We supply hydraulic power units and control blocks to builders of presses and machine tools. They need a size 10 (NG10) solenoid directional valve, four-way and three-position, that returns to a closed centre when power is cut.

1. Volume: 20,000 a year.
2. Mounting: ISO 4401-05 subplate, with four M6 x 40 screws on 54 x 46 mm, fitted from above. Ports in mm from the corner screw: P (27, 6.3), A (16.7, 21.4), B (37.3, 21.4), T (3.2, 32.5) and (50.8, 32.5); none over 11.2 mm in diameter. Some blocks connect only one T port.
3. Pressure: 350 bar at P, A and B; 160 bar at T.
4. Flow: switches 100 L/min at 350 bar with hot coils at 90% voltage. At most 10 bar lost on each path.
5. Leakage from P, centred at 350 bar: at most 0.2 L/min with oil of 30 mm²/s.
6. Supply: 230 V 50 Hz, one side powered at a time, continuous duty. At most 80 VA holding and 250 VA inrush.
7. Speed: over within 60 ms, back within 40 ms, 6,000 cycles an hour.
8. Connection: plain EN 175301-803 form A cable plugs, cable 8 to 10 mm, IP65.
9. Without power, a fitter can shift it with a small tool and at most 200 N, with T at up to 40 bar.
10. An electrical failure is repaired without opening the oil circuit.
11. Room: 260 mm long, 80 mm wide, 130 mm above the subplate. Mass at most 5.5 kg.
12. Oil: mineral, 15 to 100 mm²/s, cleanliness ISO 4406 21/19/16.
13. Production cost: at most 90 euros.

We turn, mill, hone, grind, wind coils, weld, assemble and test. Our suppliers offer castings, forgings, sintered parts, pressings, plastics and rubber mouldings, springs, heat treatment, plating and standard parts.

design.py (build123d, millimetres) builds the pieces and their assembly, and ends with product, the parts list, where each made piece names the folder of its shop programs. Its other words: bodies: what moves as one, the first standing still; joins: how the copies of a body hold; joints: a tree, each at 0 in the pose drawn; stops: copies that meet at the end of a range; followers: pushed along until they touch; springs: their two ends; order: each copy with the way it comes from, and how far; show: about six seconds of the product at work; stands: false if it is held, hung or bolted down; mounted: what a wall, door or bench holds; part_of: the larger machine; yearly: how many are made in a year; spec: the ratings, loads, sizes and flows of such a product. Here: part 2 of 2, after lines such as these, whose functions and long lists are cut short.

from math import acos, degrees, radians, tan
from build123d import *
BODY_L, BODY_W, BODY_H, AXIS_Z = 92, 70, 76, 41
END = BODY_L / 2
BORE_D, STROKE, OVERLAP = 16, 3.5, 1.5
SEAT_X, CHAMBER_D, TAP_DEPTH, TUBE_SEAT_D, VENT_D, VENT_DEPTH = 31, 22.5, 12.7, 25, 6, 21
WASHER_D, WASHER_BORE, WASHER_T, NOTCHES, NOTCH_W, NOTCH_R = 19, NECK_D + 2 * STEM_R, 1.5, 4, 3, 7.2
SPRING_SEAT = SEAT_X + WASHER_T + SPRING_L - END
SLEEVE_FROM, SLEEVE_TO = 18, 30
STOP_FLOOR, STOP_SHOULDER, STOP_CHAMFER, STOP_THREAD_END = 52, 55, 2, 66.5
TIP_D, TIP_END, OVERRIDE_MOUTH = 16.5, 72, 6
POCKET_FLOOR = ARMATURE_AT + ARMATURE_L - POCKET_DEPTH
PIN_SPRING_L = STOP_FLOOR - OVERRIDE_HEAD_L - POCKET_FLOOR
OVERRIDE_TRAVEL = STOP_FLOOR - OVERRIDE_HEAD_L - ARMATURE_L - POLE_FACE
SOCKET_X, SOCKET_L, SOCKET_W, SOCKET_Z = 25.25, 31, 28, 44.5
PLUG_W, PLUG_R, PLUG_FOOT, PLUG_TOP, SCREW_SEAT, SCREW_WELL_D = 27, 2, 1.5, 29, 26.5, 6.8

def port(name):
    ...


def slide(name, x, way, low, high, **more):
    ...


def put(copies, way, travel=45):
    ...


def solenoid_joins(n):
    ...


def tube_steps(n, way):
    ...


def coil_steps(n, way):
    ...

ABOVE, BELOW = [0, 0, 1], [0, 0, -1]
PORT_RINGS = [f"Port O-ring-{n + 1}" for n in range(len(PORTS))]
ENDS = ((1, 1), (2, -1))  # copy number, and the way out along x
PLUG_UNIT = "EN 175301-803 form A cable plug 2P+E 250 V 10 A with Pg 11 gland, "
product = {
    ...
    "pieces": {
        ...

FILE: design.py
        "Earthing washer": {"bought": "wave spring washer 29 x 35 x 0.3, 2.5 high when free", "material": "stainless spring steel 301", "finish": "stainless steel", "grams": 0.7},
        "Insert": {"bought": "INSERT M3x8"},
        "Plug screw": {"bought": "ISO7045 M3x32"},  # this length comes with the plug, as does its sealing washer
        "Plug gasket": {"bought": "EN 175301-803 form A profile gasket", "material": "rubber NBR", "finish": "black rubber"},
        "Grommet": {"bought": "Pg 11 gland seal", "material": "rubber NBR", "finish": "black rubber"},
        "Black plug": {"bought": PLUG_UNIT + "black", "material": "PA6-GF30", "finish": "#343236 plastic", "grams": 20},
        "Black gland nut": {"bought": PLUG_UNIT + "black", "material": "PA6-GF30", "finish": "#343236 plastic"},
        "Grey plug": {"bought": PLUG_UNIT + "grey", "material": "PA6-GF30", "finish": "#b4b0b8 plastic", "grams": 20},
        "Grey gland nut": {"bought": PLUG_UNIT + "grey", "material": "PA6-GF30", "finish": "#b4b0b8 plastic"},
    },
    "part_of": "hydraulic manifold",
    "stands": False,
    "mounted": ["Body-1"],  # by the installer's four ISO 4762 M6 x 40, class 12.9
    "bodies": {"frame": ["Body-1"], "spool": ["Spool-1"],
               **{f"washer {n}": [f"Spring washer-{n}", f"Centring spring-{n}"] for n, _ in ENDS},
               **{f"push pin {n}": [f"Push pin-{n}"] for n, _ in ENDS},
               **{f"armature {n}": [f"Armature-{n}", f"Pin spring-{n}"] for n, _ in ENDS},
               **{f"override {n}": [f"Override pin-{n}", f"Override O-ring-{n}"] for n, _ in ENDS}},
    "joins": [join for n, _ in ENDS for join in solenoid_joins(n)] + [[f"Drive rivet-{n}", "Body-1", "press"] for n in (1, 2)]
             + [[o_ring, "Body-1", "press"] for o_ring in PORT_RINGS],  # the seats only keep the rings in transit; the subplate holds and squeezes them
    "joints": [slide("spool", 0, 1, -STROKE, STROKE)] + [joint for n, way in ENDS for joint in (
        slide(f"washer {n}", SEAT_X, way, 0, STROKE),
        slide(f"push pin {n}", END + SLEEVE_FROM, way, -STROKE, STROKE),
        slide(f"armature {n}", END + SLEEVE_TO, way, -STROKE, STROKE),
        slide(f"override {n}", END + STOP_FLOOR, way, -OVERRIDE_TRAVEL, 0, after={"spool": -way * STROKE}))],  # the pin itself shifts the spool
    "followers": [{"joint": f"{joint} {n}", "between": pair, "toward": -1} for n, _ in ENDS for joint, pair in (
        ("washer", [f"Spring washer-{n}", "Spool-1"]), ("push pin", [f"Push pin-{n}", "Spool-1"]), ("armature", [f"Armature-{n}", f"Push pin-{n}"]))],
    "stops": [stop for n, way in ENDS for stop in (
        {"joint": f"armature {n}", "at": -STROKE, "between": [f"Armature-{n}", f"Pole-{n}"]},
        {"joint": f"override {n}", "at": 0, "between": [f"Override pin-{n}", f"Rear stop-{n}"]},
        {"joint": f"override {n}", "at": -OVERRIDE_TRAVEL, "between": [f"Override pin-{n}", f"Armature-{n}"]})],
    "springs": [{"copy": f"Centring spring-{n}", "from": [f"washer {n}", [way * (SEAT_X + WASHER_T), 0, AXIS_Z]],
                 "to": ["frame", [way * (END + SPRING_SEAT), 0, AXIS_Z]]} for n, way in ENDS]
               + [{"copy": f"Pin spring-{n}", "from": [f"armature {n}", [way * (END + POCKET_FLOOR), 0, AXIS_Z]],
                   "to": [f"override {n}", [way * (END + POCKET_FLOOR + PIN_SPRING_L), 0, AXIS_Z]]} for n, way in ENDS],
    "order": [{"put": ["Body-1"]}, put(["Spool-1"], [1, 0, 0], 90),
              put(["Nameplate-1"], ABOVE), put(["Drive rivet-1", "Drive rivet-2"], ABOVE), put(["Sealing ring-1"], ABOVE), put(["Bleed screw-1"], ABOVE),
              *[step for n, way in ENDS for step in tube_steps(n, way)],
              *[step for n, way in ENDS for step in coil_steps(n, way)],
              put(PORT_RINGS, BELOW)],
    "show": [{"move": {"spool": STROKE}, "seconds": 0.8}, {"move": {"spool": 0}, "seconds": 0.8},
             {"move": {"spool": -STROKE}, "seconds": 0.8}, {"move": {"spool": 0}, "seconds": 0.8},
             {"move": {"override 2": STROKE - OVERRIDE_TRAVEL}, "seconds": 0.7}, {"move": {"override 2": -OVERRIDE_TRAVEL, "spool": STROKE}, "seconds": 0.9},
             {"move": {"override 2": 0, "spool": 0}, "seconds": 1.2}],
    "spec": {
        "size": [2 * (END + TIP_END), BODY_W, AXIS_Z + SOCKET_Z + PLUG_TOP], "grams": 4900, "ip": 65,  # with cables in the glands
        "volts": 230, "watts": 35,
        "mates": [["Body-1", "NG10 valve"], ["Coil casing-1", "coil A"], ["Coil casing-2", "coil A"]],
        "work": [{"drive": "spool", "by": "motor", "out": "spool", "travel": 2 * STROKE, "newtons": 80, "rated": 150}],
        # 350 bar at P, A and B; 160 bar at T and in the tubes
        "loads": [{"in": "Body-1", "bar": 350}, *[{"in": f"{piece}-{n}", "bar": 160} for piece in ("Sleeve", "Rear stop") for n, _ in ENDS]],
        "flows": [{"of": "mineral oil", "bar": bar, "in": port(a), "out": port(b), "open": {"spool": at}, "shut": {"spool": 0}}
                  for a, b, at, bar in (("P", "A", STROKE, 350), ("B", "TB", STROKE, 160), ("P", "B", -STROKE, 350), ("A", "TA", -STROKE, 160))],
    },
}
